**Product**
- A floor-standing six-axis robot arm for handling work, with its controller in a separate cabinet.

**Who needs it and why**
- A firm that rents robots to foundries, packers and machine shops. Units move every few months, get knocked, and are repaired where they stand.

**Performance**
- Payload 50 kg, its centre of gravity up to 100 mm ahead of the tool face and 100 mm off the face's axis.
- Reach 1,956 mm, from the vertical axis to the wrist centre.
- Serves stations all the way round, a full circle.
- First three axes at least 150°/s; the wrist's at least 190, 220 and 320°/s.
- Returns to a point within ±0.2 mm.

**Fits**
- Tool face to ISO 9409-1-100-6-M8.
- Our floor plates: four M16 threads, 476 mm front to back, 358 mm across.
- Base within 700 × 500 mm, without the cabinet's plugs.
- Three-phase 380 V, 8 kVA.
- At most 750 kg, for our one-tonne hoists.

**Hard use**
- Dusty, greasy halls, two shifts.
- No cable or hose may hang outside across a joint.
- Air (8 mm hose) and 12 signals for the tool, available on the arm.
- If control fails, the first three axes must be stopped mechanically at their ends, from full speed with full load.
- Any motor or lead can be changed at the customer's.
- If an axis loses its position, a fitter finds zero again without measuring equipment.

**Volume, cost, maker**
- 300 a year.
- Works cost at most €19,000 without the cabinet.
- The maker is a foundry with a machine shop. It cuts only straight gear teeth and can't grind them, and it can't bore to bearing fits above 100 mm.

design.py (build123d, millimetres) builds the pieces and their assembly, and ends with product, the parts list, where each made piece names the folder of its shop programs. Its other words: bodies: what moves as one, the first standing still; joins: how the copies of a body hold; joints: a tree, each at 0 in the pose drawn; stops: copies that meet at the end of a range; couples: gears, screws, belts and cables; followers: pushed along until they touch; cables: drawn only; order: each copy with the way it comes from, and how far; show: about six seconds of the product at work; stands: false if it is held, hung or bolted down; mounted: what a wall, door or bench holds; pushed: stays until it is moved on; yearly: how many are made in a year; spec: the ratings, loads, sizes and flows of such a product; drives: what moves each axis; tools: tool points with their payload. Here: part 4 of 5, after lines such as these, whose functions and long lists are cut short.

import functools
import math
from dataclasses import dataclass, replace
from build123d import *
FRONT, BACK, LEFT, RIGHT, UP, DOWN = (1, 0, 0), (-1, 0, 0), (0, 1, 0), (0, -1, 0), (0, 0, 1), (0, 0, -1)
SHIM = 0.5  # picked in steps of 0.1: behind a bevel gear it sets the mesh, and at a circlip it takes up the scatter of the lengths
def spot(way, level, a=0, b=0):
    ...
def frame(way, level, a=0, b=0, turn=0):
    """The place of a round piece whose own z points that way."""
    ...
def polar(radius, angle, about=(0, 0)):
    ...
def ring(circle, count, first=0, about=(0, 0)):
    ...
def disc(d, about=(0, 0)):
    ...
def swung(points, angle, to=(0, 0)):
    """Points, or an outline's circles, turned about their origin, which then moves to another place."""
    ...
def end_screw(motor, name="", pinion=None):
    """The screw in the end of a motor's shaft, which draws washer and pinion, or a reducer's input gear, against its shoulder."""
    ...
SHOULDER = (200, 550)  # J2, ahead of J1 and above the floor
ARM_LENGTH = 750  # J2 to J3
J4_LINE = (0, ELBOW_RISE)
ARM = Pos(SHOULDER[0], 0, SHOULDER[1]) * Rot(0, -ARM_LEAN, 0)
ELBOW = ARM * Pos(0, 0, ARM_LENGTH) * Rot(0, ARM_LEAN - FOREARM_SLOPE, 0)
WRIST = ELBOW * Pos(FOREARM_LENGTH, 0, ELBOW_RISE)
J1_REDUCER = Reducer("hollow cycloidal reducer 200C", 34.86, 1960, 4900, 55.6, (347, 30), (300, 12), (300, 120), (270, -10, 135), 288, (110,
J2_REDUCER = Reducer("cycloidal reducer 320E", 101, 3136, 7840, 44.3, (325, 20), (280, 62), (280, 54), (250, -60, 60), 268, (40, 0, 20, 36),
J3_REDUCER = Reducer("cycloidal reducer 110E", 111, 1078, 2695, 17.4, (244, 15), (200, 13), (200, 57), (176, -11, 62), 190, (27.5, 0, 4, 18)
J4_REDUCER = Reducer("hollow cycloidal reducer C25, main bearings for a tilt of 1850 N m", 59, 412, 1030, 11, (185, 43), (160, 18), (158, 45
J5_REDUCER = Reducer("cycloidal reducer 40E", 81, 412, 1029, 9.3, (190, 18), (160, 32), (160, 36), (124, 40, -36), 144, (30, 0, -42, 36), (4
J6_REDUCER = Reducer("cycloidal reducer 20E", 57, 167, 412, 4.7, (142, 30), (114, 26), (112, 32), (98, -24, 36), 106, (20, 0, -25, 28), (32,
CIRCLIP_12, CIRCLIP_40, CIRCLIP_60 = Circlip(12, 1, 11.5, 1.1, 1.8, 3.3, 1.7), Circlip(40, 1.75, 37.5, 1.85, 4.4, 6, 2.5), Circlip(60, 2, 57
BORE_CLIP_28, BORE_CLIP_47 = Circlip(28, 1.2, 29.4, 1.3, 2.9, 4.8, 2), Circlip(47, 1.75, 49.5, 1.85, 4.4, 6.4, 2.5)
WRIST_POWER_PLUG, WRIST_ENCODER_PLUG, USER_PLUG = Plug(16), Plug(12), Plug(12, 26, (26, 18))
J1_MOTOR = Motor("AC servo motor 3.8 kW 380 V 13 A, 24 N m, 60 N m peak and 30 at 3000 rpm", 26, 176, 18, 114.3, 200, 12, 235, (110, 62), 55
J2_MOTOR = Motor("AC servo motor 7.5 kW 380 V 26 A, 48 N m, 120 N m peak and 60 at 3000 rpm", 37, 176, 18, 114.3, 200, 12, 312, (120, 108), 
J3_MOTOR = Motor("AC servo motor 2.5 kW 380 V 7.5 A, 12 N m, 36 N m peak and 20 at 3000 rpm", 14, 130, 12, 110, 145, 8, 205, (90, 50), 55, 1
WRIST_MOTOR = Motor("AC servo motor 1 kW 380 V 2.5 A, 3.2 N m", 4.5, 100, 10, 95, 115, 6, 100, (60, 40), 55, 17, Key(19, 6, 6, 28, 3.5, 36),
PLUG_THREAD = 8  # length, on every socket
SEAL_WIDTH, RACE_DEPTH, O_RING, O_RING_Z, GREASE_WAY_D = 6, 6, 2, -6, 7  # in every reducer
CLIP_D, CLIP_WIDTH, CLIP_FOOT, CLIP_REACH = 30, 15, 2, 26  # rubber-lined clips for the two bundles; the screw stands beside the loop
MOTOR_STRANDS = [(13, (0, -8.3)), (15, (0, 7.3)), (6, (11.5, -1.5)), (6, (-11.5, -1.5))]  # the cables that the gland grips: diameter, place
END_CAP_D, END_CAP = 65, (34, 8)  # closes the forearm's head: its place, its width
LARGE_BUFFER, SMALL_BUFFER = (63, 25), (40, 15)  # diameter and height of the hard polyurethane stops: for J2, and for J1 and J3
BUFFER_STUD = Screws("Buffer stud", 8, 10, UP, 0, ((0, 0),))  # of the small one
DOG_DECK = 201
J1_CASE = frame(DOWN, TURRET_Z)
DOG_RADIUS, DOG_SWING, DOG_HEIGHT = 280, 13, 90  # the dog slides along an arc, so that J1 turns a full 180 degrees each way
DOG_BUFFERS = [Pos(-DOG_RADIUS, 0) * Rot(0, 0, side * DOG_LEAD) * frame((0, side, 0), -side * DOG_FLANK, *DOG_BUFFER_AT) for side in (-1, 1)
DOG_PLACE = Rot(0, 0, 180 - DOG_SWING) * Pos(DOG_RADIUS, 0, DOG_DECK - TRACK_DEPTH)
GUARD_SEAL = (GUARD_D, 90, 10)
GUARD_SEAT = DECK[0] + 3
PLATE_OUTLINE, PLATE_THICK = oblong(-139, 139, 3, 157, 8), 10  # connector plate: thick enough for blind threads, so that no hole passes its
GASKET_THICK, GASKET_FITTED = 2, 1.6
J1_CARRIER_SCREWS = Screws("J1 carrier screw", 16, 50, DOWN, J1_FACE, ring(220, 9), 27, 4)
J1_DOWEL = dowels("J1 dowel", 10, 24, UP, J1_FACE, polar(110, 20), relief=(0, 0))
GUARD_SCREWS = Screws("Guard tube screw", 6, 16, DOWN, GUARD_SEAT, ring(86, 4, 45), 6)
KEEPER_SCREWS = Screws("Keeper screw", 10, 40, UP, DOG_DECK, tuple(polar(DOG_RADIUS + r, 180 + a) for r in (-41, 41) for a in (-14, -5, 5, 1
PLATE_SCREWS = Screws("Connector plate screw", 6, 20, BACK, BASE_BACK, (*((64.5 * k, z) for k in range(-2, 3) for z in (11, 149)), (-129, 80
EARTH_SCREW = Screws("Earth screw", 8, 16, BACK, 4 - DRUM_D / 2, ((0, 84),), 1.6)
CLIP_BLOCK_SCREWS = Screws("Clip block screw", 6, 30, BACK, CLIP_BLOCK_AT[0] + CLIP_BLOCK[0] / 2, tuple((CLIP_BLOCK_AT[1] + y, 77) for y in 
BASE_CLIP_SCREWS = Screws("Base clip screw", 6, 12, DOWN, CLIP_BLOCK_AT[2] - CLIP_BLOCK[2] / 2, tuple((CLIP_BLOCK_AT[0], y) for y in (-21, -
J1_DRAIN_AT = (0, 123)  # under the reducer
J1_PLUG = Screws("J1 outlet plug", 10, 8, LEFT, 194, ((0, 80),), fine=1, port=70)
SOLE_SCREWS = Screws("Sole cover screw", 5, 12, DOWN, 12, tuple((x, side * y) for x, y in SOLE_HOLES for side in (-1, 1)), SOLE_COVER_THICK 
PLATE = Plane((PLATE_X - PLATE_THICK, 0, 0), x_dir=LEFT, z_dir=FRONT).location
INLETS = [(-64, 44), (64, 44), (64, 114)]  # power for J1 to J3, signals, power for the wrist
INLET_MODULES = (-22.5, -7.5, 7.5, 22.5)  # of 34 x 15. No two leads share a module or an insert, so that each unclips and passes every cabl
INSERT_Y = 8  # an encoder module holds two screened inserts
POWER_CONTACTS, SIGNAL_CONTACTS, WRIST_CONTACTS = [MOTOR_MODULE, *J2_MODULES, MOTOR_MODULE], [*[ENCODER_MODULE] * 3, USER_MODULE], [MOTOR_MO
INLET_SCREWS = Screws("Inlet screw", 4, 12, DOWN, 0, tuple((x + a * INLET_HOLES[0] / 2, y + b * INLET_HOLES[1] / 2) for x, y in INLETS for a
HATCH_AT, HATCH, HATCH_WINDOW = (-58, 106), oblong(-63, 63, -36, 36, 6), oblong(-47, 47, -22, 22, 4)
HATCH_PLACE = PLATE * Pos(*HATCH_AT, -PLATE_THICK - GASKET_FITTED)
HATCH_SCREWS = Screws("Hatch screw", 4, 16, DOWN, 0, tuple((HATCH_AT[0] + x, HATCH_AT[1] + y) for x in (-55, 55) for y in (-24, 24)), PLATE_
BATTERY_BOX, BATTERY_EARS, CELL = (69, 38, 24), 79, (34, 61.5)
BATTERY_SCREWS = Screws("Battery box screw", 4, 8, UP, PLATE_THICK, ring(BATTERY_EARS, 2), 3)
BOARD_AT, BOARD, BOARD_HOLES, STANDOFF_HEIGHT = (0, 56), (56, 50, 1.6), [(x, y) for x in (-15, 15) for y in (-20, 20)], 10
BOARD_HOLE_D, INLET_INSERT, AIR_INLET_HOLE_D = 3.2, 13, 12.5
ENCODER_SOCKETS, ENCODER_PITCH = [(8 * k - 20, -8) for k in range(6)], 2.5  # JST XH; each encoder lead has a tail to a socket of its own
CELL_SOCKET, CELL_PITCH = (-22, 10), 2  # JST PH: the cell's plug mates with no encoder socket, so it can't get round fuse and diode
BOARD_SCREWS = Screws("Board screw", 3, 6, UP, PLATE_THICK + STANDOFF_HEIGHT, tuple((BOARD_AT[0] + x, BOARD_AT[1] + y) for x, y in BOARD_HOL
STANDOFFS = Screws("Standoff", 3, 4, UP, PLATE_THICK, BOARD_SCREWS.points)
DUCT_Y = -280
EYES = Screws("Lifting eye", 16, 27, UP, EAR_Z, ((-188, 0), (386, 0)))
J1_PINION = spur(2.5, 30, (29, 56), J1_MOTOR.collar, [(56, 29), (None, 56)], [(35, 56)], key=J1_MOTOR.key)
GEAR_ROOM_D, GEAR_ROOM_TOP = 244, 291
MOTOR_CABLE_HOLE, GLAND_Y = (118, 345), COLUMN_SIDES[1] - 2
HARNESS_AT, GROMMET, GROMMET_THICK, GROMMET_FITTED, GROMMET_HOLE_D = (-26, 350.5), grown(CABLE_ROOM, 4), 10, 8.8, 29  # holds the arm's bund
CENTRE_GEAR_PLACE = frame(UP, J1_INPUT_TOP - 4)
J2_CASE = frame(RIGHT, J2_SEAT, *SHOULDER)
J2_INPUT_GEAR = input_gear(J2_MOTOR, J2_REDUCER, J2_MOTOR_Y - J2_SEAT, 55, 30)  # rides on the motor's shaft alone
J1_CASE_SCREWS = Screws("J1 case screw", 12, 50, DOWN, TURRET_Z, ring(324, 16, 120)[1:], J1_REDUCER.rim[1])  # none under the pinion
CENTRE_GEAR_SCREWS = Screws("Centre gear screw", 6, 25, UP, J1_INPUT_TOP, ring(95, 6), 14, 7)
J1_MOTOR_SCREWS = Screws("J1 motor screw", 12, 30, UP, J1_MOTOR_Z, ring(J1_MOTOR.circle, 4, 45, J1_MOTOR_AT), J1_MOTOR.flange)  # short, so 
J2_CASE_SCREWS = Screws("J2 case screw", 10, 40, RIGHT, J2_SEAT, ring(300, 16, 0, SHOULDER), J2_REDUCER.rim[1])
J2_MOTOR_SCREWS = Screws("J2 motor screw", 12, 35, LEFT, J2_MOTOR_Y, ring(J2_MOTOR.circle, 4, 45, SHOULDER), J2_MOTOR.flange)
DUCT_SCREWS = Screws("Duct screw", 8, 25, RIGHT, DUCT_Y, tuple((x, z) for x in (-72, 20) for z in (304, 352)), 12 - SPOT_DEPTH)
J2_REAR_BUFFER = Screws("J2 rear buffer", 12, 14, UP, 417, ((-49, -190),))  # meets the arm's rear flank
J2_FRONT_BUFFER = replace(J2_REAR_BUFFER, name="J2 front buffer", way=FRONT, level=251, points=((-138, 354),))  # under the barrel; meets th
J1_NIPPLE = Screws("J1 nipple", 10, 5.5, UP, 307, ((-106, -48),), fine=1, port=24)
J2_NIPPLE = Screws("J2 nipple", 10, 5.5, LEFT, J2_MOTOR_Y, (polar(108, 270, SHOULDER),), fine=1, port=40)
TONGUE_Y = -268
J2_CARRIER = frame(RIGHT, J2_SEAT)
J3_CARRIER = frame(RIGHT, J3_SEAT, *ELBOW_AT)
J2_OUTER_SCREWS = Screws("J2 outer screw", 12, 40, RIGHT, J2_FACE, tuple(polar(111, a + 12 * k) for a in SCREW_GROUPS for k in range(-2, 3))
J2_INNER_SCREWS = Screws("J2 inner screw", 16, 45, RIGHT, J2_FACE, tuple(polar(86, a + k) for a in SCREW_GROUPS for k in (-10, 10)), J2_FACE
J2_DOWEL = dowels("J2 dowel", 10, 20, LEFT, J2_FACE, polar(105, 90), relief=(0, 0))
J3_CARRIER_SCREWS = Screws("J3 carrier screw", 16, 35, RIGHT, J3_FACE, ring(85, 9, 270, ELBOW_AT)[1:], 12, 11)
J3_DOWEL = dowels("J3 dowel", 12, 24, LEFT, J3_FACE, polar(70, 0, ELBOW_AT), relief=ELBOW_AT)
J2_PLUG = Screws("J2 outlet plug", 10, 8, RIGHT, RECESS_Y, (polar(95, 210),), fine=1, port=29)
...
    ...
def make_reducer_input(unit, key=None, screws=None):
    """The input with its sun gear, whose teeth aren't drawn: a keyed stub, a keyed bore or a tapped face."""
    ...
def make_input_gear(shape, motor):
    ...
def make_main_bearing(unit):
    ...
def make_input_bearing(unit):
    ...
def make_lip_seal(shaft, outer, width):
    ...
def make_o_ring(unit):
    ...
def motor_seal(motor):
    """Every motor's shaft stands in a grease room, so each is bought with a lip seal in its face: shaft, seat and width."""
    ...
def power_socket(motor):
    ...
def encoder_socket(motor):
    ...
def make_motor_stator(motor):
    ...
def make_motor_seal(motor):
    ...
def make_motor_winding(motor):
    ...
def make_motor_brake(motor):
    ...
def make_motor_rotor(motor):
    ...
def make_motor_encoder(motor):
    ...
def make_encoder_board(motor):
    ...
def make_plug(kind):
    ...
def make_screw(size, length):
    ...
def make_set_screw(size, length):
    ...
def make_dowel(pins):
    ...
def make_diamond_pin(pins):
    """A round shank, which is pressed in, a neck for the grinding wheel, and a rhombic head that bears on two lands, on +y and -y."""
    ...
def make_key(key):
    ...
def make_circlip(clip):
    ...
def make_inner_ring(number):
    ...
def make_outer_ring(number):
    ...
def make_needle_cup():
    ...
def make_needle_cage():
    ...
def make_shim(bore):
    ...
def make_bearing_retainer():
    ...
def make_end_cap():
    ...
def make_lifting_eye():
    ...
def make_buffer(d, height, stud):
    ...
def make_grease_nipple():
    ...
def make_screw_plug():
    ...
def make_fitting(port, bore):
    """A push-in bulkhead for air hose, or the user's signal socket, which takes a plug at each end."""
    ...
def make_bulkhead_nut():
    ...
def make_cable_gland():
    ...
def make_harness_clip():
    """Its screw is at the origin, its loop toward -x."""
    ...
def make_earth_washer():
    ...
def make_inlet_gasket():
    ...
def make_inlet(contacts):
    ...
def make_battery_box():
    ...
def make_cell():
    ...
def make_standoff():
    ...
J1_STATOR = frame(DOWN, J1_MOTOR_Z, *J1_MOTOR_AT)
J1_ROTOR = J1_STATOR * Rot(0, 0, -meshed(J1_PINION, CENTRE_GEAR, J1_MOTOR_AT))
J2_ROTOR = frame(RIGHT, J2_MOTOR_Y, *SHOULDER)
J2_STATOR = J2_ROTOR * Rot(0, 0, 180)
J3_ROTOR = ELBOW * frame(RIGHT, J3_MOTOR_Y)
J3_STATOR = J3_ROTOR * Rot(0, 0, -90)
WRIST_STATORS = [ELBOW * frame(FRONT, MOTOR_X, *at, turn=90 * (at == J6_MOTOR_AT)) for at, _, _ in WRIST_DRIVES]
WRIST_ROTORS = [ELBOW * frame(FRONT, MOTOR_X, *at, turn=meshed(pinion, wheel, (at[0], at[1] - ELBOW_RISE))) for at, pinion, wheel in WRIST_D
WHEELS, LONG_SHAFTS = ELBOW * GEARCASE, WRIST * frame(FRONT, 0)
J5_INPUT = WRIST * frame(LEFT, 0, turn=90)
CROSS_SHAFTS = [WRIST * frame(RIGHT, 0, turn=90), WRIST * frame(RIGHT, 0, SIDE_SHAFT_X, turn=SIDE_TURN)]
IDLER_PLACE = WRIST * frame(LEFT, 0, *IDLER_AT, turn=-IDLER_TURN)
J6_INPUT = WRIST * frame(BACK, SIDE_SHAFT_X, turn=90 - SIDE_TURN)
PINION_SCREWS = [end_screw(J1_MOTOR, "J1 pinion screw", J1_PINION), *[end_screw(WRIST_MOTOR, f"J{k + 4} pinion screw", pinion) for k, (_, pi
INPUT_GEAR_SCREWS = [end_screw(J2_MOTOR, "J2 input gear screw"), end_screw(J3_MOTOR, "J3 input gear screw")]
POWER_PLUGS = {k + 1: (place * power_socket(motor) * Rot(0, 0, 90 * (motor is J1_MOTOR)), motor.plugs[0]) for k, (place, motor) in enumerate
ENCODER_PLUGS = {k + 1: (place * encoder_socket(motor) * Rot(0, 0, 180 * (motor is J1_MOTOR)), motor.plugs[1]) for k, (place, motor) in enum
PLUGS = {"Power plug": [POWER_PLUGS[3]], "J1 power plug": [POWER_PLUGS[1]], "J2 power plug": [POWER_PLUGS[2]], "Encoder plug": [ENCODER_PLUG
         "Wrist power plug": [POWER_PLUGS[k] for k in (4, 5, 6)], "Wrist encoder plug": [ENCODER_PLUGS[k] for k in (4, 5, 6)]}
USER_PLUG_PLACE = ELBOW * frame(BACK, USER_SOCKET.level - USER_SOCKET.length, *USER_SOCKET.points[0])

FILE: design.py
CLIPS = [link * frame(s.way, s.level, *s.points[0], turn_) for link, s, turn_ in ((Location(), BASE_CLIP_SCREWS, 90), (ARM, ARM_CLIP_SCREW, 0), (ELBOW * BRIDGE_PLACE, BRIDGE_CLIP_SCREW, -90))]
MOTOR_CLIP = frame(DOWN, BASE_CLIP_SCREWS.level, *BASE_CLIP_SCREWS.points[1], -90)
# Each grease room's nipple and outlet plug, with their links. Except in the gearcase and the spur room, a reducer lies between the two, so that new grease drives the old through it.
NIPPLES = [(Location(), J1_NIPPLE), (Location(), J2_NIPPLE), (ELBOW, J3_NIPPLE), (ELBOW, GEARCASE_NIPPLE), (ELBOW, J4_NIPPLE), (WRIST, J5_NIPPLE), (WRIST, SPUR_NIPPLE), (WRIST, J6_NIPPLE)]
OUTLETS = [(Location(), J1_PLUG), (ARM, J2_PLUG), (ARM, J3_PLUG), (ELBOW, GEARCASE_PLUG), (WRIST, J4_PLUG), (WRIST, J5_PLUG), (WRIST, SPUR_PLUG), (WRIST * FLANGE_PLACE, J6_PLUG)]
# for each reducer: its place, then on its own axes the screws of its case, those of its carrier, the dowel, and the grease way through the carrier
REDUCERS = {name: (unit, link * case, case_screws.within(case), [s.within(carrier) for s in screws], dowel.within(carrier), seen_from(disc(GREASE_WAY_D, outlet), dowel.way, carrier))
            for name, unit, link, case, case_screws, carrier, screws, dowel, outlet in [
    ("J1", J1_REDUCER, Location(), J1_CASE, J1_CASE_SCREWS, J1_CASE, [J1_CARRIER_SCREWS], J1_DOWEL, J1_DRAIN_AT),
    ("J2", J2_REDUCER, Location(), J2_CASE, J2_CASE_SCREWS, J2_CARRIER, [J2_OUTER_SCREWS, J2_INNER_SCREWS], J2_DOWEL, J2_PLUG.points[0]),
    ("J3", J3_REDUCER, ELBOW, J3_CASE, J3_CASE_SCREWS, J3_CARRIER, [J3_CARRIER_SCREWS], J3_DOWEL, J3_PLUG.points[0]),
    ("J4", J4_REDUCER, ELBOW, J4_CASE, J4_CASE_SCREWS, J4_CARRIER, [J4_CARRIER_SCREWS], J4_DOWEL, J4_DRAIN_AT),
    ("J5", J5_REDUCER, WRIST, J5_CASE, J5_CASE_SCREWS, J5_CASE, [J5_CARRIER_SCREWS], J5_DOWEL, (0, 0)),
    ("J6", J6_REDUCER, WRIST, J6_CASE, J6_CASE_SCREWS, J6_CASE, [FLANGE_SCREWS], J6_DOWEL, J6_PLUG.points[0])]}


def fitted(screws, link=Location()):
    return [link * place * make_screw(screws.size, screws.length) for place in screws.places]


def pinned(pins, link=Location()):
    """A diamond pin's lands lie across the line to the fit that it works with."""
    if pins.relief:
        return [link * Plane(p.position, x_dir=spot(pins.way, pins.seat, *pins.relief) - p.position, z_dir=pins.way).location * make_diamond_pin(pins) for p in pins.places]
    return [link * place * make_dowel(pins) for place in pins.places]


def grub(place, shaft, size, z):
    """A set screw whose tip bears on its shaft."""
    return place * frame(LEFT, shaft / 2 + size + 1, 0, z) * make_set_screw(size, size + 1)


def case(axis):
    unit, place, screws, *_ = REDUCERS[axis]
    return place * make_reducer_case(unit, screws)


def carrier(axis):
    unit, place, _, *features = REDUCERS[axis]
    return place * make_reducer_carrier(unit, *features)


def main_bearings(axis):
    unit, place, *_ = REDUCERS[axis]
    return [place * Pos(0, 0, z) * make_main_bearing(unit) for z, _ in reducer_rings(unit)[1:]]


def input_bearings(axis):
    unit, place, *_ = REDUCERS[axis]
    return [place * Pos(0, 0, z) * make_input_bearing(unit) for z in input_rings(unit)]


def output_seal(axis):
    unit, place, *_ = REDUCERS[axis]
    z0, z1 = reducer_rings(unit)[0]
    return place * (frame(UP, z0) if unit is J5_REDUCER else frame(DOWN, z1)) * make_lip_seal(unit.carrier[0], unit.race, SEAL_WIDTH)


def o_ring(axis):
    unit, place, *_ = REDUCERS[axis]
    return place * Pos(0, 0, O_RING_Z) * make_o_ring(unit)


def plugs(name):
    return [place * make_plug(kind) for place, kind in PLUGS[name]]


def each(places, piece):
    return [place * piece for place in places]


# ---------------------------------------------------------------- harness
# Two bundles rise through the guard tube. The arm's runs on along the axes of J2 and J3, so that each joint only twists it.
# The leads are rated for a twist of 180 degrees a metre. They lie loose and greased from grip to grip, untied, so that each turns in its bends as a flexible shaft does:
# 1 m at J1, with a slack bow under the deck, 0.67 m at J2 and 0.86 m at J3, where they sweep onto the axis and off it in bends of six diameters or more.
# Each lead is made and tested on the bench, with its plug and its own contact module on, and is drawn in from its motor toward the base.
SWEEP, MOTOR_BEND = 54, 40
LINKS = {"base": Location(), "turret": Location(), "lower arm": ARM, "elbow": ELBOW}
CLIP_RISE = CLIP_D / 2 + CLIP_FOOT


def on(body, *points, bend=0):
    """Corners of a cable's way, with the least radius of their bends."""
    return [(body, (LINKS[body] * Pos(p)).position, bend) for p in points]


def beside(line, offset):
    """The corners of one cable of a bundle that starts along x, offset (y, z) from its middle."""
    points = [p for _, p, _ in line]
    shifted = [points[0] + Vector(0, *offset)]
    for before, here, after in zip(points, points[1:], (*points[2:], 2 * points[-1] - points[-2])):
        way = (here - before).normalized()
        mitre_plane = way + (after - here).normalized()
        shifted.append(shifted[-1] + way * ((here - shifted[-1]).dot(mitre_plane) / way.dot(mitre_plane)))
    return [(body, p, bend) for (body, _, bend), p in zip(line, shifted)]


def cable(d, finish, *corners):
    """A cable from corner to corner, with bends of 3.2 diameters or more."""
    through = [(*corners[0][:2], corners[1][1] - corners[0][1])]
    for (_, before, _), (body, here, bend), (_, after, _) in zip(corners, corners[1:], corners[2:]):
        enter, leave = (here - before).normalized(), (after - here).normalized()
        half = math.radians(enter.get_angle(leave)) / 2
        leg = max(max(3.2 * d, bend) * math.tan(half), 4)
        middle = [(body, here + (leave - enter).normalized() * (leg * math.tan(half / 2)), enter + leave)] if half > 0.4 else []
        through += [(body, here - enter * leg, enter), *middle, (body, here + leave * leg, leave)]
    through.append((*corners[-1][:2], corners[-1][1] - corners[-2][1]))
    return {"d": d, "finish": finish, "through": [[body, [round(v, 2) for v in p], [round(v, 4) for v in way.normalized()]] for body, p, way in through]}


def from_inlet(k, module, z=0, straight=18):
    return on_plate(*[(INLETS[k][0] + INLET_MODULES[module], INLETS[k][1] + z, INLET_INSERT + x) for x in (0, straight)])


def into_plug(body, plug, straight):
    """The last corner and the end of a cable that enters a plug."""
    place, kind = plug
    return [(body, (place * (Pos(kind.outlet[0] + s, 0, kind.outlet[1]) if kind.outlet else Pos(0, 0, kind.height + s))).position, 0) for s in (straight, 0)]


def on_plate(*points):
    return [("base", (PLATE * Pos(p)).position, 0) for p in points]


def on_board(x, y, rise):
    """Straight up from a socket of the battery board."""
    return on_plate(*[(BOARD_AT[0] + x, BOARD_AT[1] + y, z) for z in (BOARD_SCREWS.level + BOARD[2], rise)])


def battery_tail(k):
    """The twin wire from the battery board to an encoder lead's insert."""
    module, z = ENCODER_INSERTS[k]
    rise = 50 - 3 * k
    return cable(2.4, "red plastic", *on_board(*ENCODER_SOCKETS[k], rise), *on_plate(*[(INLETS[1][0] + INLET_MODULES[module] - 4.5, INLETS[1][1] + 1.6 * z, h) for h in (rise, INLET_INSERT)]))


def through_clip(place, *bow, bend=0):
    """From behind a base clip straight through it, and on round the bow at the same height."""
    x, y, z = (place * Pos(-CLIP_REACH, 0, CLIP_RISE)).position
    return [*on("base", (x - 30, y, z)), *on("base", (x + 50, y, z), *[(*p, z) for p in bow], bend=bend)]


MOTOR_RISER, ARM_RISER, BOW_TURN = (13, 7), (-14, -4), 135  # places in the guard tube; the bows reach them turned by so much
MOTOR_LINE = [*through_clip(MOTOR_CLIP, (-72, -22), (-58, -154), (50, -154), (108, -109), MOTOR_RISER, bend=MOTOR_BEND),
              *on("turret", (*MOTOR_RISER, 368), spot(LEFT, 0, *MOTOR_CABLE_HOLE), bend=MOTOR_BEND), *on("turret", spot(LEFT, GLAND_Y + 12, *MOTOR_CABLE_HOLE))]
MOTOR_LAY = [beside(MOTOR_LINE, at) for at in swung([at for _, at in MOTOR_STRANDS], -BOW_TURN)]
GLAND_PLACE = Plane(spot(LEFT, GLAND_Y, *MOTOR_CABLE_HOLE), x_dir=beside(MOTOR_LINE, polar(1, -BOW_TURN))[-1][1] - MOTOR_LINE[-1][1], z_dir=LEFT).location  # turned as the bundle arrives
BRIDGE_RUN_Y = BRIDGE_CLIP_SCREW.level - CLIP_RISE
ARM_LINE = [
    *through_clip(CLIPS[0], (-85, 128), (20, 148), (62, 71), ARM_RISER),
    *on("turret", (*ARM_RISER, HARNESS_AT[1]), *[spot(LEFT, y, *HARNESS_AT) for y in (-90, -406)], (-4, -406, 414)), *on("turret", spot(LEFT, -406, *SHOULDER), bend=SWEEP),
    *on("lower arm", (0, -285, 0), *[(0, TONGUE_Y - CLIP_RISE, z) for z in (130, 205)], (0, -231.5, 285), (0, -231.5, ARM_LENGTH), bend=SWEEP),
    *on("elbow", (0, BRIDGE_RUN_Y, 0), bend=SWEEP), *on("elbow", *[spot(LEFT, y, *BRIDGE_AT) for y in (BRIDGE_RUN_Y, -34)], (140, 20, 174))]
WRIST_LINE = [*ARM_LINE, *on("elbow", *[spot(FRONT, x, *CABLE_WAY_AT) for x in (76, MOTOR_X - 16)])]
STRANDS = ring(22, 9, BOW_TURN)  # round the J3 power cable
J3_WAYS = [[spot(LEFT, y, *p) for y in (72, ELBOW_SIDES[1])] for p in ring(19, 4, 45, J3_CABLE_HOLE)]
POWER, SIGNAL = "black rubber", "dark green plastic"
ENCODER_INSERTS = [(module, z) for module in range(3) for z in (-INSERT_Y, INSERT_Y)]  # of J1 to J6
CABLES = [
    cable(13, POWER, *from_inlet(0, 0), *MOTOR_LAY[0], *on("turret", (112, 160, 340), (70, 150, 400)), *into_plug("turret", POWER_PLUGS[1], 20)),  # J1 motor and brake
    cable(15, POWER, *from_inlet(0, 1), *MOTOR_LAY[1], *on("turret", (114, 156, 366)), *into_plug("turret", POWER_PLUGS[2], 40)),  # J2 motor and brake
    cable(6, SIGNAL, *from_inlet(1, *ENCODER_INSERTS[0]), *on("base", (-255, -65, 23)), *MOTOR_LAY[2], *on("turret", (104, 130, 350), (50, 184, 520), (60, 184, 584)), *into_plug("turret", ENCODER_PLUGS[1], 26)),  # J1 encoder
    cable(6, SIGNAL, *from_inlet(1, *ENCODER_INSERTS[1]), *on("base", (-283, -24, 72)), *MOTOR_LAY[3], *on("turret", (128, 150, 352), (104, 250, 430)), *into_plug("turret", ENCODER_PLUGS[2], 45)),  # J2 encoder
    cable(9, POWER, *from_inlet(0, 3), *beside(ARM_LINE, (0, 0)), *on("elbow", (118, 41, 131), *J3_WAYS[1], (80, 250, 29)), *into_plug("elbow", POWER_PLUGS[3], 44)),  # J3 motor and brake
    cable(6, SIGNAL, *from_inlet(1, *ENCODER_INSERTS[2], 12), *on("base", (-249, 40, 57)), *beside(ARM_LINE, STRANDS[4]), *on("elbow", (119, 45, 105), *J3_WAYS[0], (89, 295, 26)), *into_plug("elbow", ENCODER_PLUGS[3], 50)),  # J3 encoder
    cable(8, "blue plastic", *on_plate(*[(*AIR_INLET.points[0], z) for z in (AIR_INLET.length, 34)]), *on("base", (-291, 85, 63)), *beside(ARM_LINE, STRANDS[3]),
          *on("elbow", (139, 49, 118), *J3_WAYS[3], (84, 170, -70), (70, 214, -68), *[spot(FRONT, x, *AIR_OUTLET.points[0]) for x in (72, AIR_OUTLET.level - AIR_OUTLET.length)])),  # air hose, with a service loop
    cable(6, "grey plastic", *from_inlet(1, 3), *on("base", (-243, 40, 34)), *beside(ARM_LINE, STRANDS[5]),
          *on("elbow", (91, 58, 52), *J3_WAYS[2], (76, 170, -56), (79, 200, -56)), *into_plug("elbow", (USER_PLUG_PLACE, USER_PLUG), 20)),  # user signals, with a service loop
    cable(7, POWER, *from_inlet(2, 0), *on("base", (-265, -2, 58)), *beside(WRIST_LINE, STRANDS[1]), *on("elbow", (-208, 97, 190)), *into_plug("elbow", POWER_PLUGS[4], 79)),  # J4 motor and brake
    cable(6, SIGNAL, *from_inlet(1, *ENCODER_INSERTS[3]), *on("base", (-251, 1, 30)), *beside(WRIST_LINE, STRANDS[2]), *on("elbow", (-242, 91, 180)), *into_plug("elbow", ENCODER_PLUGS[4], 73)),  # J4 encoder
    cable(7, POWER, *from_inlet(2, 1, 0, 28), *on("base", (-276, 44, 86)), *beside(WRIST_LINE, STRANDS[6]), *on("elbow", (-160, 41, 180)), *into_plug("elbow", POWER_PLUGS[5], 23)),  # J5 motor and brake
    cable(6, SIGNAL, *from_inlet(1, *ENCODER_INSERTS[4]), *on("base", (-260, 17, 40)), *beside(WRIST_LINE, STRANDS[7]), *on("elbow", (-200, 38, 194)), *into_plug("elbow", ENCODER_PLUGS[5], 20)),  # J5 encoder
    cable(7, POWER, *from_inlet(2, 2), *on("base", (-257, 18, 61)), *beside(WRIST_LINE, STRANDS[8]), *into_plug("elbow", POWER_PLUGS[6], 24)),  # J6 motor and brake
    cable(6, SIGNAL, *from_inlet(1, *ENCODER_INSERTS[5]), *on("base", (-256, 11, 46)), *beside(WRIST_LINE, STRANDS[0]), *into_plug("elbow", ENCODER_PLUGS[6], 28)),  # J6 encoder
    cable(4, "green plastic", *from_inlet(0, 3, 14, 12), *on("base", (-290, -44, 122), (EARTH_SCREW.level - 8, 0, 122), (EARTH_SCREW.level - 3, 0, 91))),  # the base's earth
    cable(3.5, "green plastic", *on("base", (EARTH_SCREW.level - 3, 7, 84), (EARTH_SCREW.level - 5, 30, 84), (-244, 18, 74)), *beside(ARM_LINE, polar(13.2, BOW_TURN - 60))[:-7],
          *on("lower arm", (ARM_EARTH_SCREW.points[0][0], TONGUE_Y - 3, ARM_EARTH_SCREW.points[0][1] - 7))),  # the lower arm's earth
    *[cable(1.4, colour, *on_board(CELL_SOCKET[0], CELL_SOCKET[1] + y, 80 + y), *on_plate(*[(HATCH_AT[0] + BATTERY_BOX[0] / 2 - 2, HATCH_AT[1] + y, z) for z in (80 + y, BATTERY_BOX[2] - GASKET_FITTED)]))
      for colour, y in (("red plastic", CELL_PITCH / 2), ("black plastic", -CELL_PITCH / 2))],  # board to cell, with slack to draw the hatch out
    *[battery_tail(k) for k in range(6)],
]


if __name__ == "__main__":
    small_bearings = [WHEELS * Pos(0, 0, J5_WHEEL.span[0]), *[WRIST * frame(LEFT, y, x) for x in (0, SIDE_SHAFT_X) for y in CROSS_BEARINGS], IDLER_PLACE * Pos(0, 0, IDLER_SEAT)]
    large_bearings = [ELBOW * frame(FRONT, PARTITION[0], *J4_LINE), LONG_SHAFTS * Pos(0, 0, TUBE_BEARING_X)]
    tube_bearings = [WHEELS * Pos(0, 0, J4_WHEEL.span[0]), LONG_SHAFTS * Pos(0, 0, MIDDLE_BEARING_X)]
    rod_bearing, steady, cheek_bearing = LONG_SHAFTS * Pos(0, 0, ROD_BEARING_X), LONG_SHAFTS * Pos(0, 0, STEADY_X), WRIST * frame(LEFT, CHEEK_BEARING_Y)
    thin_bearings, needle_bearing = [steady, LONG_SHAFTS * Pos(0, 0, ROD_TAIL_BEARING_X)], LONG_SHAFTS * Pos(0, 0, NEEDLE_X)
    small_shims = [*[place * frame(DOWN, J6_BEVEL.blank.outside[0][1]) for place in (LONG_SHAFTS, J6_INPUT)],
                   *[place * Pos(0, 0, -y) for y in (CROSS_BEARINGS[0], SIDE_GEAR_Y) for place in CROSS_SHAFTS], WHEELS * Pos(0, 0, J6_HUB[1])]
    small_circlips = [*[place * frame(DOWN, -SPUR_SPAN[1]) for place in CROSS_SHAFTS], IDLER_PLACE * Pos(0, 0, IDLER_PIN.grooves[0][1]), *[LONG_SHAFTS * frame(*clip) for clip in J6_ROD_CLIPS]]
    assembly = Compound(children=[
        Location() * make_base(),  # Base-1
        DOG_PLACE * make_stop_dog(),  # Stop dog-1
        frame(UP, DOG_DECK, -DOG_RADIUS) * make_dog_keeper(),  # Dog keeper-1
        *fitted(KEEPER_SCREWS),  # Keeper screw
        frame(UP, GUARD_SEAT) * make_guard_tube(),  # Guard tube-1
        *fitted(GUARD_SCREWS),  # Guard tube screw
        frame(UP, SOLE_SCREWS.level - GASKET_FITTED) * make_sole_gasket(),  # Sole gasket-1
        frame(UP, SOLE_SCREWS.level - SOLE_SCREWS.grip) * make_sole_cover(),  # Sole cover-1
        *fitted(SOLE_SCREWS),  # Sole cover screw
        PLATE * Pos(0, 0, PLATE_THICK) * make_gasket(),  # Gasket-1
        PLATE * make_connector_plate(),  # Connector plate-1
        *fitted(PLATE_SCREWS),  # Connector plate screw
        PLATE * Pos(*INLETS[0], -GASKET_FITTED) * make_inlet(POWER_CONTACTS),  # Power connector-1
        PLATE * Pos(*INLETS[1], -GASKET_FITTED) * make_inlet(SIGNAL_CONTACTS),  # Signal connector-1
        PLATE * Pos(*INLETS[2], -GASKET_FITTED) * make_inlet(WRIST_CONTACTS),  # Wrist power connector-1
        *each([PLATE * Pos(at) for at in INLETS], make_inlet_gasket()),  # Inlet gasket
        *fitted(INLET_SCREWS, PLATE),  # Inlet screw
        PLATE * AIR_INLET.places[0] * make_fitting(AIR_INLET, 8),  # Air inlet-1
        PLATE * Pos(*AIR_INLET.points[0], PLATE_THICK) * make_bulkhead_nut(),  # Bulkhead nut-1
        HATCH_PLACE * make_battery_hatch(),  # Battery hatch-1
        HATCH_PLACE * Pos(0, 0, PLATE_THICK) * make_hatch_gasket(),  # Hatch gasket-1
        *fitted(HATCH_SCREWS, PLATE),  # Hatch screw
        HATCH_PLACE * Pos(0, 0, PLATE_THICK) * make_battery_box(),  # Battery box-1
        HATCH_PLACE * frame(FRONT, -CELL[1] / 2, 0, PLATE_THICK + BATTERY_SCREWS.grip + CELL[0] / 2) * make_cell(),  # Cell-1
        *fitted(BATTERY_SCREWS, HATCH_PLACE),  # Battery box screw
        *each([PLATE * place for place in STANDOFFS.places], make_standoff()),  # Standoff
        PLATE * Pos(*BOARD_AT, BOARD_SCREWS.level) * make_battery_board(),  # Battery board-1
        *fitted(BOARD_SCREWS, PLATE),  # Board screw
        *[link * frame(s.way, s.level, *s.points[0]) * make_earth_washer() for link, s in ((Location(), EARTH_SCREW), (ARM, ARM_EARTH_SCREW))],  # Earth washer
        *fitted(EARTH_SCREW),  # Earth screw
        *fitted(ARM_EARTH_SCREW, ARM),  # Arm earth screw

        case("J1"),  # J1 reducer case-1
        carrier("J1"),  # J1 reducer carrier-1
        J1_CASE * make_reducer_input(J1_REDUCER, screws=CENTRE_GEAR_SCREWS.within(J1_CASE)),  # J1 reducer input-1
        *main_bearings("J1"),  # J1 main bearing
        *input_bearings("J1"),  # J1 input bearing
        output_seal("J1"),  # J1 output seal-1
        o_ring("J1"),  # J1 O-ring-1
        *fitted(J1_CASE_SCREWS),  # J1 case screw
        *fitted(J1_CARRIER_SCREWS),  # J1 carrier screw
        *pinned(J1_DOWEL),  # J1 dowel
        CENTRE_GEAR_PLACE * make_centre_gear(),  # Centre gear-1
        *fitted(CENTRE_GEAR_SCREWS),  # Centre gear screw
        Location() * make_turret(),  # Turret-1

        frame(DOWN, GEAR_ROOM_TOP + GUARD_SEAL[2] + 1) * make_lip_seal(*GUARD_SEAL),  # Guard tube seal-1
        J1_STATOR * make_motor_stator(J1_MOTOR),  # J1 motor stator-1
        J1_STATOR * make_motor_seal(J1_MOTOR),  # J1 motor seal-1
        J1_STATOR * make_motor_winding(J1_MOTOR),  # J1 motor winding-1
        J1_STATOR * make_motor_brake(J1_MOTOR),  # J1 motor brake-1
        J1_STATOR * make_motor_encoder(J1_MOTOR),  # J1 motor encoder-1
        J1_STATOR * make_encoder_board(J1_MOTOR),  # J1 motor encoder board-1
        J1_ROTOR * make_motor_rotor(J1_MOTOR),  # J1 motor rotor-1
        *each([J1_ROTOR * J1_MOTOR.key.place, J2_ROTOR * J2_MOTOR.key.place], make_key(J1_MOTOR.key)),  # Main motor key
        J1_ROTOR * make_j1_pinion(),  # J1 pinion-1
        J1_ROTOR * Pos(0, 0, J1_PINION.span[1]) * make_large_end_washer(),  # Large end washer-1
        *fitted(PINION_SCREWS[0], J1_ROTOR),  # J1 pinion screw
        *fitted(J1_MOTOR_SCREWS),  # J1 motor screw
        GLAND_PLACE * make_cable_gland(),  # Cable gland-1
        *each([frame(RIGHT, DUCT_Y + GROMMET_FITTED, *HARNESS_AT, turn=angle) for angle in (0, 180)], make_harness_grommet()),  # Harness grommet
        *each(EYES.places, make_lifting_eye()),  # Lifting eye

        case("J2"),  # J2 reducer case-1
        ARM * J2_CARRIER * make_reducer_carrier(J2_REDUCER, *REDUCERS["J2"][3:]),  # J2 reducer carrier-1
        J2_ROTOR * make_input_gear(J2_INPUT_GEAR, J2_MOTOR),  # J2 reducer input-1
        *fitted(INPUT_GEAR_SCREWS[0], J2_ROTOR),  # J2 input gear screw
        *main_bearings("J2"),  # J2 main bearing
        output_seal("J2"),  # J2 output seal-1
        o_ring("J2"),  # J2 O-ring-1
        *fitted(J2_CASE_SCREWS),  # J2 case screw
        J2_STATOR * make_motor_stator(J2_MOTOR),  # J2 motor stator-1
        J2_STATOR * make_motor_seal(J2_MOTOR),  # J2 motor seal-1
        J2_STATOR * make_motor_winding(J2_MOTOR),  # J2 motor winding-1
        J2_STATOR * make_motor_brake(J2_MOTOR),  # J2 motor brake-1
        J2_STATOR * make_motor_encoder(J2_MOTOR),  # J2 motor encoder-1
        J2_STATOR * make_encoder_board(J2_MOTOR),  # J2 motor encoder board-1
        J2_ROTOR * make_motor_rotor(J2_MOTOR),  # J2 motor rotor-1
        *fitted(J2_MOTOR_SCREWS),  # J2 motor screw
        Location() * make_shoulder_duct(),  # Shoulder duct-1
        *fitted(DUCT_SCREWS),  # Duct screw
        ARM * make_lower_arm(),  # Lower arm-1
        *fitted(J2_OUTER_SCREWS, ARM),  # J2 outer screw
        *fitted(J2_INNER_SCREWS, ARM),  # J2 inner screw
        *pinned(J2_DOWEL, ARM),  # J2 dowel
        ARM * make_cable_cover(),  # Cable cover-1
        *fitted(TONGUE_SCREWS, ARM),  # Cable cover screw
        ARM * NECK_PLACE * make_cable_neck(),  # Cable neck-1
        *fitted(NECK_SCREWS, ARM),  # Neck screw

        case("J3"),  # J3 reducer case-1
        ARM * J3_CARRIER * make_reducer_carrier(J3_REDUCER, *REDUCERS["J3"][3:]),  # J3 reducer carrier-1
        J3_ROTOR * make_input_gear(J3_INPUT_GEAR, J3_MOTOR),  # J3 reducer input-1
        *fitted(INPUT_GEAR_SCREWS[1], J3_ROTOR),  # J3 input gear screw
        *main_bearings("J3"),  # J3 main bearing
        output_seal("J3"),  # J3 output seal-1
        o_ring("J3"),  # J3 O-ring-1
        *fitted(J3_CASE_SCREWS, ELBOW),  # J3 case screw
        *fitted(J3_CARRIER_SCREWS, ARM),  # J3 carrier screw
        *pinned(J3_DOWEL, ARM),  # J3 dowel
        ELBOW * make_elbow_housing(),  # Elbow housing-1
        J3_STATOR * make_motor_stator(J3_MOTOR),  # J3 motor stator-1
        J3_STATOR * make_motor_seal(J3_MOTOR),  # J3 motor seal-1
        J3_STATOR * make_motor_winding(J3_MOTOR),  # J3 motor winding-1
        J3_STATOR * make_motor_brake(J3_MOTOR),  # J3 motor brake-1
        J3_STATOR * make_motor_encoder(J3_MOTOR),  # J3 motor encoder-1
        J3_STATOR * make_encoder_board(J3_MOTOR),  # J3 motor encoder board-1
        J3_ROTOR * make_motor_rotor(J3_MOTOR),  # J3 motor rotor-1
        J3_ROTOR * J3_MOTOR.key.place * make_key(J3_MOTOR.key),  # J3 key-1
        *fitted(J3_MOTOR_SCREWS, ELBOW),  # J3 motor screw
        ELBOW * make_j3_hood(),  # J3 hood-1
        *fitted(J3_HOOD_SCREWS, ELBOW),  # J3 hood screw
        ELBOW * SERVICE_PLACE * make_service_plate(),  # Service plate-1
        *fitted(SERVICE_SCREWS, ELBOW),  # Service plate screw
        ELBOW * USER_SOCKET.places[0] * make_fitting(USER_SOCKET, 12),  # User socket-1
        USER_PLUG_PLACE * make_plug(USER_PLUG),  # User plug-1
        ELBOW * AIR_OUTLET.places[0] * make_fitting(AIR_OUTLET, 8),  # Air outlet-1
        ELBOW * STOP_PLACE * make_stop_block(),  # Stop block-1
        *fitted(STOP_SCREWS, ELBOW),  # Stop block screw
        *each([DOG_PLACE * place for place in DOG_BUFFERS], make_buffer(*SMALL_BUFFER, BUFFER_STUD)),  # J1 buffer
        *each([*J2_REAR_BUFFER.places, *J2_FRONT_BUFFER.places], make_buffer(*LARGE_BUFFER, J2_REAR_BUFFER)),  # J2 buffer
        *each([ELBOW * STOP_PLACE * place for place in J3_BUFFERS], make_buffer(*SMALL_BUFFER, BUFFER_STUD)),  # J3 buffer
        ELBOW * BRIDGE_PLACE * make_elbow_bridge(),  # Elbow bridge-1
        *fitted(BRIDGE_SCREWS, ELBOW),  # Bridge screw
        ELBOW * BRIDGE_PLACE * make_bridge_lid(),  # Bridge lid-1
        *fitted(LID_SCREWS, ELBOW * BRIDGE_PLACE),  # Lid screw

        ELBOW * make_motor_plate(),  # Motor plate-1
        *fitted(MOTOR_PLATE_SCREWS, ELBOW),  # Motor plate screw
        *pinned(MOTOR_PLATE_DOWEL, ELBOW),  # Motor plate dowel
        *pinned(MOTOR_PLATE_DIAMOND, ELBOW),  # Motor plate diamond pin
        *each(WRIST_STATORS, make_motor_stator(WRIST_MOTOR)),  # Wrist motor stator
        *each(WRIST_STATORS, make_motor_seal(WRIST_MOTOR)),  # Wrist motor seal
        *each(WRIST_STATORS, make_motor_winding(WRIST_MOTOR)),  # Wrist motor winding
        *each(WRIST_STATORS, make_motor_brake(WRIST_MOTOR)),  # Wrist motor brake
        *each(WRIST_STATORS, make_motor_encoder(WRIST_MOTOR)),  # Wrist motor encoder
        *each(WRIST_STATORS, make_encoder_board(WRIST_MOTOR)),  # Wrist motor encoder board
        *each(WRIST_ROTORS, make_motor_rotor(WRIST_MOTOR)),  # Wrist motor rotor
        *each([place * WRIST_MOTOR.key.place for place in WRIST_ROTORS], make_key(WRIST_MOTOR.key)),  # Wrist motor key
        WRIST_ROTORS[0] * make_j4_pinion(),  # J4 pinion-1
        WRIST_ROTORS[1] * make_j5_pinion(),  # J5 pinion-1
        WRIST_ROTORS[2] * make_j6_pinion(),  # J6 pinion-1
        *each([place * Pos(0, 0, pinion.blank.outside[-1][1]) for place, (_, pinion, _) in zip(WRIST_ROTORS, WRIST_DRIVES)], make_small_end_washer()),  # Small end washer
        *fitted(PINION_SCREWS[1], WRIST_ROTORS[0]),  # J4 pinion screw
        *fitted(PINION_SCREWS[2], WRIST_ROTORS[1]),  # J5 pinion screw
        *fitted(PINION_SCREWS[3], WRIST_ROTORS[2]),  # J6 pinion screw
        *fitted(WRIST_MOTOR_SCREWS, ELBOW),  # Wrist motor screw
        ELBOW * make_rear_hood(),  # Rear hood-1
        *fitted(REAR_HOOD_SCREWS[0], ELBOW),  # Upper hood screw
        *fitted(REAR_HOOD_SCREWS[1], ELBOW),  # Lower hood screw
        WHEELS * make_j4_wheel(),  # J4 wheel-1
        WHEELS * make_j5_wheel(),  # J5 wheel-1
        WHEELS * make_j6_wheel(),  # J6 wheel-1
        WHEELS * make_j4_shaft(),  # J4 shaft-1
        LONG_SHAFTS * make_j5_tube(),  # J5 tube-1
        LONG_SHAFTS * make_j6_rod(),  # J6 rod-1
        LONG_SHAFTS * make_j5_front_tube(),  # J5 front tube-1
        steady * make_steady_sleeve(),  # Steady sleeve-1
        LONG_SHAFTS * frame(DOWN, TUBE_SEAL_X) * make_lip_seal(*TUBE_SEAL),  # J5 tube seal-1
        LONG_SHAFTS * Pos(0, 0, BEVEL_SEAL_X) * make_lip_seal(*BEVEL_SEAL),  # Drive bevel seal-1
        LONG_SHAFTS * Pos(0, 0, ROD_SEAL_X) * make_lip_seal(*ROD_SEAL),  # J6 rod seal-1
        ELBOW * frame(FRONT, NOSE_WALL[1] - NOSE_SEAL[2], *J4_LINE) * make_lip_seal(*NOSE_SEAL),  # J4 shaft seal-1
        ELBOW * frame(BACK, PARTITION[1], *J4_LINE) * make_lip_seal(*GEARCASE_SEAL),  # Gearcase seal-1
        *each([WHEELS * key.place for key in (J4_REAR_KEY, J4_FRONT_KEY)], make_key(J4_REAR_KEY)),  # J4 key
        *each([WHEELS * J5_REAR_KEY.place, J5_INPUT * J5_INPUT_KEY.place], make_key(J5_INPUT_KEY)),  # J5 key
        *each([LONG_SHAFTS * J6_FRONT_KEY.place, WHEELS * J6_REAR_KEY.place, *[place * CROSS_KEY.place for place in CROSS_SHAFTS], J6_INPUT * J6_FRONT_KEY.place], make_key(CROSS_KEY)),  # J6 key

        case("J4"),  # J4 reducer case-1
        carrier("J4"),  # J4 reducer carrier-1
        ELBOW * J4_CASE * make_reducer_input(J4_REDUCER, J4_FRONT_KEY),  # J4 reducer input-1
        *main_bearings("J4"),  # J4 main bearing
        *input_bearings("J4"),  # J4 input bearing
        output_seal("J4"),  # J4 output seal-1
        o_ring("J4"),  # J4 O-ring-1
        *fitted(J4_CASE_SCREWS, ELBOW),  # J4 case screw
        WRIST * make_forearm(),  # Forearm-1
        *fitted(J4_CARRIER_SCREWS, WRIST),  # Forearm screw
        *each([WRIST * place for place in WASHER_PLATES], make_washer_plate()),  # Washer plate
        *each([WRIST * s.places[0] for s in RETAINERS], make_bearing_retainer()),  # Bearing retainer
        *pinned(J4_DOWEL, WRIST),  # J4 dowel
        LONG_SHAFTS * make_j5_drive_bevel(),  # J5 drive bevel-1
        J5_INPUT * make_j5_bevel(),  # J5 bevel-1
        *each([LONG_SHAFTS, J6_INPUT], make_j6_bevel()),  # J6 bevel
        *each([LONG_SHAFTS * Pos(0, 0, TUBE_BEARING_X + 12), WHEELS * Pos(0, 0, J4_CLIP_Z - SHIM)], make_shim(40)),  # Shim 40
        J5_INPUT * frame(DOWN, J5_BEVEL.blank.outside[0][1]) * make_shim(15),  # Shim 15-1
        *each(small_shims, make_shim(12)),  # Shim 12
        LONG_SHAFTS * Pos(0, 0, END_CAP[0]) * make_end_cap(),  # End cap-1

        case("J5"),  # J5 reducer case-1
        carrier("J5"),  # J5 reducer carrier-1
        J5_INPUT * frame(DOWN, J5_SEAT) * make_reducer_input(J5_REDUCER, replace(J5_INPUT_KEY, z=J5_SEAT - J5_INPUT_KEY.z)),  # J5 reducer input-1
        *main_bearings("J5"),  # J5 main bearing
        *input_bearings("J5"),  # J5 input bearing
        output_seal("J5"),  # J5 output seal-1
        o_ring("J5"),  # J5 O-ring-1
        *fitted(J5_CASE_SCREWS, WRIST),  # J5 case screw
        *fitted(J5_CARRIER_SCREWS, WRIST),  # J5 carrier screw
        *pinned(J5_DOWEL, WRIST),  # J5 dowel
        WRIST * make_tilting_housing(),  # Tilting housing-1
        WRIST * WRIST_COVER_PLACE * make_wrist_cover(),  # Wrist cover-1
        *fitted(WRIST_COVER_SCREWS, WRIST),  # Wrist cover screw
        *fitted(BRACKET_SCREWS, WRIST),  # Bracket screw
        WRIST * frame(LEFT, 0) * make_cartridge(),  # Cartridge-1
        WRIST * frame(LEFT, CHEEK_SEAL_Y) * make_lip_seal(*CHEEK_SEAL),  # Cheek seal-1
        *fitted(CARTRIDGE_SCREWS, WRIST),  # Cartridge screw
        WRIST * frame(LEFT, 0, SIDE_SHAFT_X) * make_bearing_sleeve(),  # Bearing sleeve-1
        *fitted(SLEEVE_SCREWS, WRIST),  # Sleeve screw
        *each(CROSS_SHAFTS, make_bevel_shaft()),  # Bevel shaft
        *each([WRIST * frame(LEFT, 0, x) for x in (0, SIDE_SHAFT_X)], make_bearing_spacer()),  # Bearing spacer
        *each(CROSS_SHAFTS, make_side_gear()),  # Side gear
        IDLER_PLACE * make_idler_pin(),  # Idler pin-1
        IDLER_PLACE * make_idler_gear(),  # Idler gear-1
        WRIST * make_gear_cover(),  # Gear cover-1
        *fitted(GEAR_COVER_SCREWS, WRIST),  # Gear cover screw

        case("J6"),  # J6 reducer case-1
        carrier("J6"),  # J6 reducer carrier-1
        J6_INPUT * frame(DOWN, SIDE_SHAFT_X - J6_SEAT) * make_reducer_input(J6_REDUCER, replace(J6_FRONT_KEY, z=SIDE_SHAFT_X - J6_SEAT - J6_FRONT_KEY.z)),  # J6 reducer input-1
        *main_bearings("J6"),  # J6 main bearing
        *input_bearings("J6"),  # J6 input bearing
        output_seal("J6"),  # J6 output seal-1
        o_ring("J6"),  # J6 O-ring-1
        *fitted(J6_CASE_SCREWS, WRIST),  # J6 case screw
        WRIST * FLANGE_PLACE * make_tool_flange(),  # Tool flange-1
        *fitted(FLANGE_SCREWS, WRIST),  # Tool flange screw
        *pinned(J6_DOWEL, WRIST),  # J6 dowel

        *each(small_bearings, make_inner_ring(6001)),  # Bearing 6001 inner ring
        *each(small_bearings, make_outer_ring(6001)),  # Bearing 6001 outer ring
        *each(large_bearings, make_inner_ring(6908)),  # Bearing 6908 inner ring
        *each(large_bearings, make_outer_ring(6908)),  # Bearing 6908 outer ring
        *each(tube_bearings, make_inner_ring(6005)),  # Bearing 6005 inner ring
        *each(tube_bearings, make_outer_ring(6005)),  # Bearing 6005 outer ring
        rod_bearing * make_inner_ring(6201),  # Bearing 6201 inner ring-1
        rod_bearing * make_outer_ring(6201),  # Bearing 6201 outer ring-1
        *each(thin_bearings, make_inner_ring(6801)),  # Bearing 6801 inner ring
        *each(thin_bearings, make_outer_ring(6801)),  # Bearing 6801 outer ring
        needle_bearing * make_needle_cup(),  # Needle bearing cup-1
        needle_bearing * make_needle_cage(),  # Needle bearing needles-1
        cheek_bearing * make_inner_ring(6812),  # Bearing 6812 inner ring-1
        cheek_bearing * make_outer_ring(6812),  # Bearing 6812 outer ring-1
        *each(small_circlips, make_circlip(CIRCLIP_12)),  # Circlip 12
        LONG_SHAFTS * frame(DOWN, TUBE_BEARING_X) * make_circlip(CIRCLIP_40),  # Circlip 40-1
        WHEELS * Pos(0, 0, J4_CLIP_Z) * make_circlip(CIRCLIP_40),  # Circlip 40-2
        LONG_SHAFTS * frame(DOWN, MIDDLE_BEARING_X) * make_circlip(BORE_CLIP_47),  # Bore circlip 47-1
        WRIST * frame(LEFT, CHEEK_Y) * make_circlip(CIRCLIP_60),  # Circlip 60-1
        IDLER_PLACE * Pos(0, 0, IDLER.blank.grooves[0][1]) * make_circlip(BORE_CLIP_28),  # Bore circlip 28-1
        grub(LONG_SHAFTS, J5_TUBE_D, *J5_DRIVE_BEVEL.set_screw),  # Set screw M5-1
        grub(J5_INPUT, J5_INPUT_KEY.shaft, *J5_BEVEL.set_screw),  # Set screw M5-2
        grub(WHEELS, J5_TUBE_D, *J5_WHEEL.set_screw),  # Set screw M5-3
        grub(WHEELS, J4_SHAFT_D, *J4_WHEEL.set_screw),  # Set screw M5-4
        *[grub(place, J6_ROD_D, *J6_BEVEL.set_screw) for place in (LONG_SHAFTS, J6_INPUT)],  # Set screw M4
        *each([*CLIPS, MOTOR_CLIP], make_harness_clip()),  # Harness clip
        *fitted(BASE_CLIP_SCREWS),  # Base clip screw
        Location() * make_clip_block(),  # Clip block-1
        *fitted(CLIP_BLOCK_SCREWS),  # Clip block screw
        *fitted(ARM_CLIP_SCREW, ARM),  # Arm clip screw
        *fitted(BRIDGE_CLIP_SCREW, ELBOW * BRIDGE_PLACE),  # Bridge clip screw
        *plugs("Power plug"),  # Power plug
        *plugs("J1 power plug"),  # J1 power plug
        *plugs("J2 power plug"),  # J2 power plug
        *plugs("Encoder plug"),  # Encoder plug
        *plugs("Wrist power plug"),  # Wrist power plug
        *plugs("Wrist encoder plug"),  # Wrist encoder plug

        *each([link * port.places[0] for link, port in NIPPLES], make_grease_nipple()),  # Grease nipple
        *each([link * port.places[0] for link, port in OUTLETS], make_screw_plug()),  # Outlet plug
    ])


# ---------------------------------------------------------------- the product
ORANGE, BLACK = "#e07f2c paint", "#1d1d1f paint"
IRON, CAST_ALLOY, BAR_ALLOY, GEAR_STEEL, SHAFT_STEEL = "ductile iron", "aluminium A356", "aluminium 6061-T6", "case-hardening steel 16MnCr5", "steel C45"
SHEET_STEEL, PLATE_STEEL, RACE_STEEL, RUBBER = "mild steel S235", "structural steel S355", "bearing steel 100Cr6", "rubber NBR"
MADE = [  # material, finish, pieces
    (IRON, BLACK, ["Base"]),
    (IRON, ORANGE, ["Turret", "Lower arm", "Elbow housing"]),
    (CAST_ALLOY, ORANGE, ["Shoulder duct", "Cable cover", "J3 hood", "Rear hood", "Elbow bridge", "Bridge lid", "Forearm", "Tilting housing", "Gear cover"]),
    (BAR_ALLOY, ORANGE, ["Cable neck", "Wrist cover"]),
    (BAR_ALLOY, "aluminium", ["Motor plate", "Clip block"]),
    (GEAR_STEEL, "steel", ["Centre gear", "J1 pinion", "J4 pinion", "J5 pinion", "J6 pinion", "J4 wheel", "J5 wheel", "J6 wheel", "Side gear", "Idler gear",
                           "J5 drive bevel", "J5 bevel", "J6 bevel", "Bevel shaft"]),
    (SHAFT_STEEL, "steel", ["Guard tube", "J4 shaft", "J5 tube", "J5 front tube", "Steady sleeve", "Cartridge", "Bearing sleeve", "Bearing spacer", "Idler pin", "Large end washer", "Small end washer"]),
    (RACE_STEEL, "steel", ["J6 rod"]),
    (SHAFT_STEEL, "blackened steel", ["Tool flange", "Washer plate"]),
    (SHEET_STEEL, ORANGE, ["Stop dog", "Service plate"]),
    (SHAFT_STEEL, "#c99a45 paint", ["Stop block"]),
    (SHEET_STEEL, BLACK, ["Connector plate", "Battery hatch", "Sole cover"]),
    (PLATE_STEEL, BLACK, ["Dog keeper"]),
    (RUBBER, "black rubber", ["Gasket", "Hatch gasket", "Sole gasket", "Harness grommet"]),
    ("FR4", "green", ["Battery board"]),
]
BLACK_SCREWS = [SOLE_SCREWS, KEEPER_SCREWS, GUARD_SCREWS, PLATE_SCREWS, HATCH_SCREWS, J1_CASE_SCREWS, J1_CARRIER_SCREWS, CENTRE_GEAR_SCREWS, J1_MOTOR_SCREWS, J2_CASE_SCREWS, J2_MOTOR_SCREWS, J2_OUTER_SCREWS,
                J2_INNER_SCREWS, J3_CARRIER_SCREWS, J3_MOTOR_SCREWS, STOP_SCREWS, LID_SCREWS, MOTOR_PLATE_SCREWS, WRIST_MOTOR_SCREWS, J4_CASE_SCREWS, J4_CARRIER_SCREWS,
                J5_CASE_SCREWS, J5_CARRIER_SCREWS, WRIST_COVER_SCREWS, BRACKET_SCREWS, CARTRIDGE_SCREWS, SLEEVE_SCREWS, J6_CASE_SCREWS, FLANGE_SCREWS, *PINION_SCREWS, *INPUT_GEAR_SCREWS]
PAINTED_SCREWS = [DUCT_SCREWS, TONGUE_SCREWS, NECK_SCREWS, J3_CASE_SCREWS, J3_HOOD_SCREWS, SERVICE_SCREWS, BRIDGE_SCREWS, GEAR_COVER_SCREWS, *REAR_HOOD_SCREWS]
BRIGHT_SCREWS = [CLIP_BLOCK_SCREWS, INLET_SCREWS, BATTERY_SCREWS, BOARD_SCREWS, EARTH_SCREW, ARM_EARTH_SCREW, BASE_CLIP_SCREWS, ARM_CLIP_SCREW, BRIDGE_CLIP_SCREW]
STRONG_SCREWS = [J1_CASE_SCREWS, J1_CARRIER_SCREWS, J2_CASE_SCREWS, J2_OUTER_SCREWS, J2_INNER_SCREWS, J3_CASE_SCREWS, J3_CARRIER_SCREWS, J4_CASE_SCREWS, J4_CARRIER_SCREWS,
                 KEEPER_SCREWS, STOP_SCREWS, FLANGE_SCREWS]  # class 12.9; the others are 8.8
LIP_SEALS = {"Guard tube seal": (GUARD_SEAL, "Turret", 55), "J4 shaft seal": (NOSE_SEAL, "Elbow housing", 26), "J5 tube seal": (TUBE_SEAL, "Forearm", 11),
             "Drive bevel seal": (BEVEL_SEAL, "Forearm", 16), "J6 rod seal": (ROD_SEAL, "J5 drive bevel", 4), "Cheek seal": (CHEEK_SEAL, "Tilting housing", 26),
             "Gearcase seal": (GEARCASE_SEAL, "Elbow housing", 14)}  # sizes, seat, grams
SEAL_RUBBERS = {name: "NBR" if name in ("Guard tube seal", "Cheek seal") else "FKM" for name in LIP_SEALS}  # these two run at a joint's speed, the others on the wrist's fast shafts
KEYS = {"Main motor key": J1_MOTOR.key, "J3 key": J3_MOTOR.key, "Wrist motor key": WRIST_MOTOR.key, "J4 key": J4_REAR_KEY, "J5 key": J5_INPUT_KEY, "J6 key": CROSS_KEY}
CIRCLIPS = {"Circlip 12": CIRCLIP_12, "Circlip 40": CIRCLIP_40, "Circlip 60": CIRCLIP_60, "Bore circlip 28": BORE_CLIP_28, "Bore circlip 47": BORE_CLIP_47}
MOTORS = {"J1": J1_MOTOR, "J2": J2_MOTOR, "J3": J3_MOTOR, "Wrist": WRIST_MOTOR}


def point(link, *xyz):
    return [round(v, 3) for v in (link * Pos(*xyz)).position]


def toward(link, way):
    return [round(v, 6) for v in (link * Pos(way)).position - link.position]


def thread(male, d, pitch, place, start, end):
    return {"male": male, "d": d, "pitch": pitch, "from": point(place, 0, 0, start), "to": point(place, 0, 0, end)}


def tapped_threads(*sets):
    return [thread(False, s.size, s.pitch, frame(s.way, s.level, *p), 0, -s.thread) for s in sets for p in s.points]


def stud(port):
    return [thread(True, port.size, port.pitch, Location(), 0, -port.length)]


def bought(name, material, finish, grams, threads=(), **more):
    return {"bought": name, "material": material, "finish": finish, "grams": round(grams, 1), **({"threads": threads} if threads else {}), **more}


def reducer_pieces(axis):
    unit, _, _, screws, *_ = REDUCERS[axis]
    name, grams = f"{unit.name}, ratio {unit.ratio}, {unit.rated} N m, with its input {'gear bored for the motor' if unit.mouth else 'on two ball bearings'}", 1000 * unit.kg
    z0, z1 = reducer_rings(unit)[1]
    main, small = (0.005 * (d ** 2 - bore ** 2) * width for bore, d, width in ((unit.carrier[0] - RACE_DEPTH, unit.race, z1 - z0), (unit.sun[0], *(unit.input_bearing or (0, 0)))))
    return {f"{axis} reducer case": bought(name, "steel", ORANGE if axis == "J3" else "blackened steel", 0.3 * grams),
            f"{axis} reducer carrier": bought(name, "steel", "blackened steel", 0.668 * grams - 2 * (main + small), () if unit is J5_REDUCER else tapped_threads(*screws)),
            f"{axis} reducer input": bought(name, "steel", "ground steel", 0.03 * grams, tapped_threads(CENTRE_GEAR_SCREWS.within(J1_CASE)) if axis == "J1" else ()),
            f"{axis} main bearing": bought(name, "bearing steel", "ground steel", main),
            **({f"{axis} input bearing": bought(name, "bearing steel", "ground steel", small)} if unit.input_bearing else {}),
            f"{axis} output seal": bought(name, "rubber FKM", "black rubber", 0.002 * grams),
            f"{axis} O-ring": {"bought": f"ORING {unit.spigot[0] - 1.6 * O_RING:g}x{O_RING}"}}


def motor_pieces(axis):
    motor = MOTORS[axis]
    name, grams = f"{motor.name}, 4000 rpm at most, with oil seal, 24 V brake, thermistor and 17-bit absolute encoder", 1000 * motor.kg
    power, encoder = ([thread(True, kind.thread, 1, place, 0, PLUG_THREAD)] for kind, place in zip(motor.plugs, (power_socket(motor), encoder_socket(motor))))
    return {f"{axis} motor stator": bought(name, "aluminium", BLACK, 0.3 * grams, power),
            f"{axis} motor seal": bought(name, "rubber FKM", "black rubber", 0.25 * motor_seal(motor)[0]),
            f"{axis} motor winding": bought(name, "copper", "copper", 0.33 * grams),
            f"{axis} motor rotor": bought(name, "steel", "ground steel", 0.23 * grams, tapped_threads(end_screw(motor))),
            f"{axis} motor brake": bought(name, "steel", "zinc steel", 0.11 * grams),
            f"{axis} motor encoder": bought(name, "aluminium", BLACK, 0.03 * grams - 20, encoder),
            f"{axis} motor encoder board": bought(name, "FR4", "green plastic", 20)}


def some(name, *numbers):
    return [f"{name}-{k}" for k in numbers]


def one(*names):
    return [f"{name}-1" for name in names]


def heads(*sets):
    return [copy for s in sets for copy in s.copies]


def nipples(*rooms):
    return some("Grease nipple", *rooms)


def outlets(*rooms):
    return some("Outlet plug", *rooms)


def housing_of(axis):
    """What stays with a reducer's case."""
    return [*one(f"{axis} reducer case", f"{axis} output seal"), *some(f"{axis} main bearing", 1, 2)]
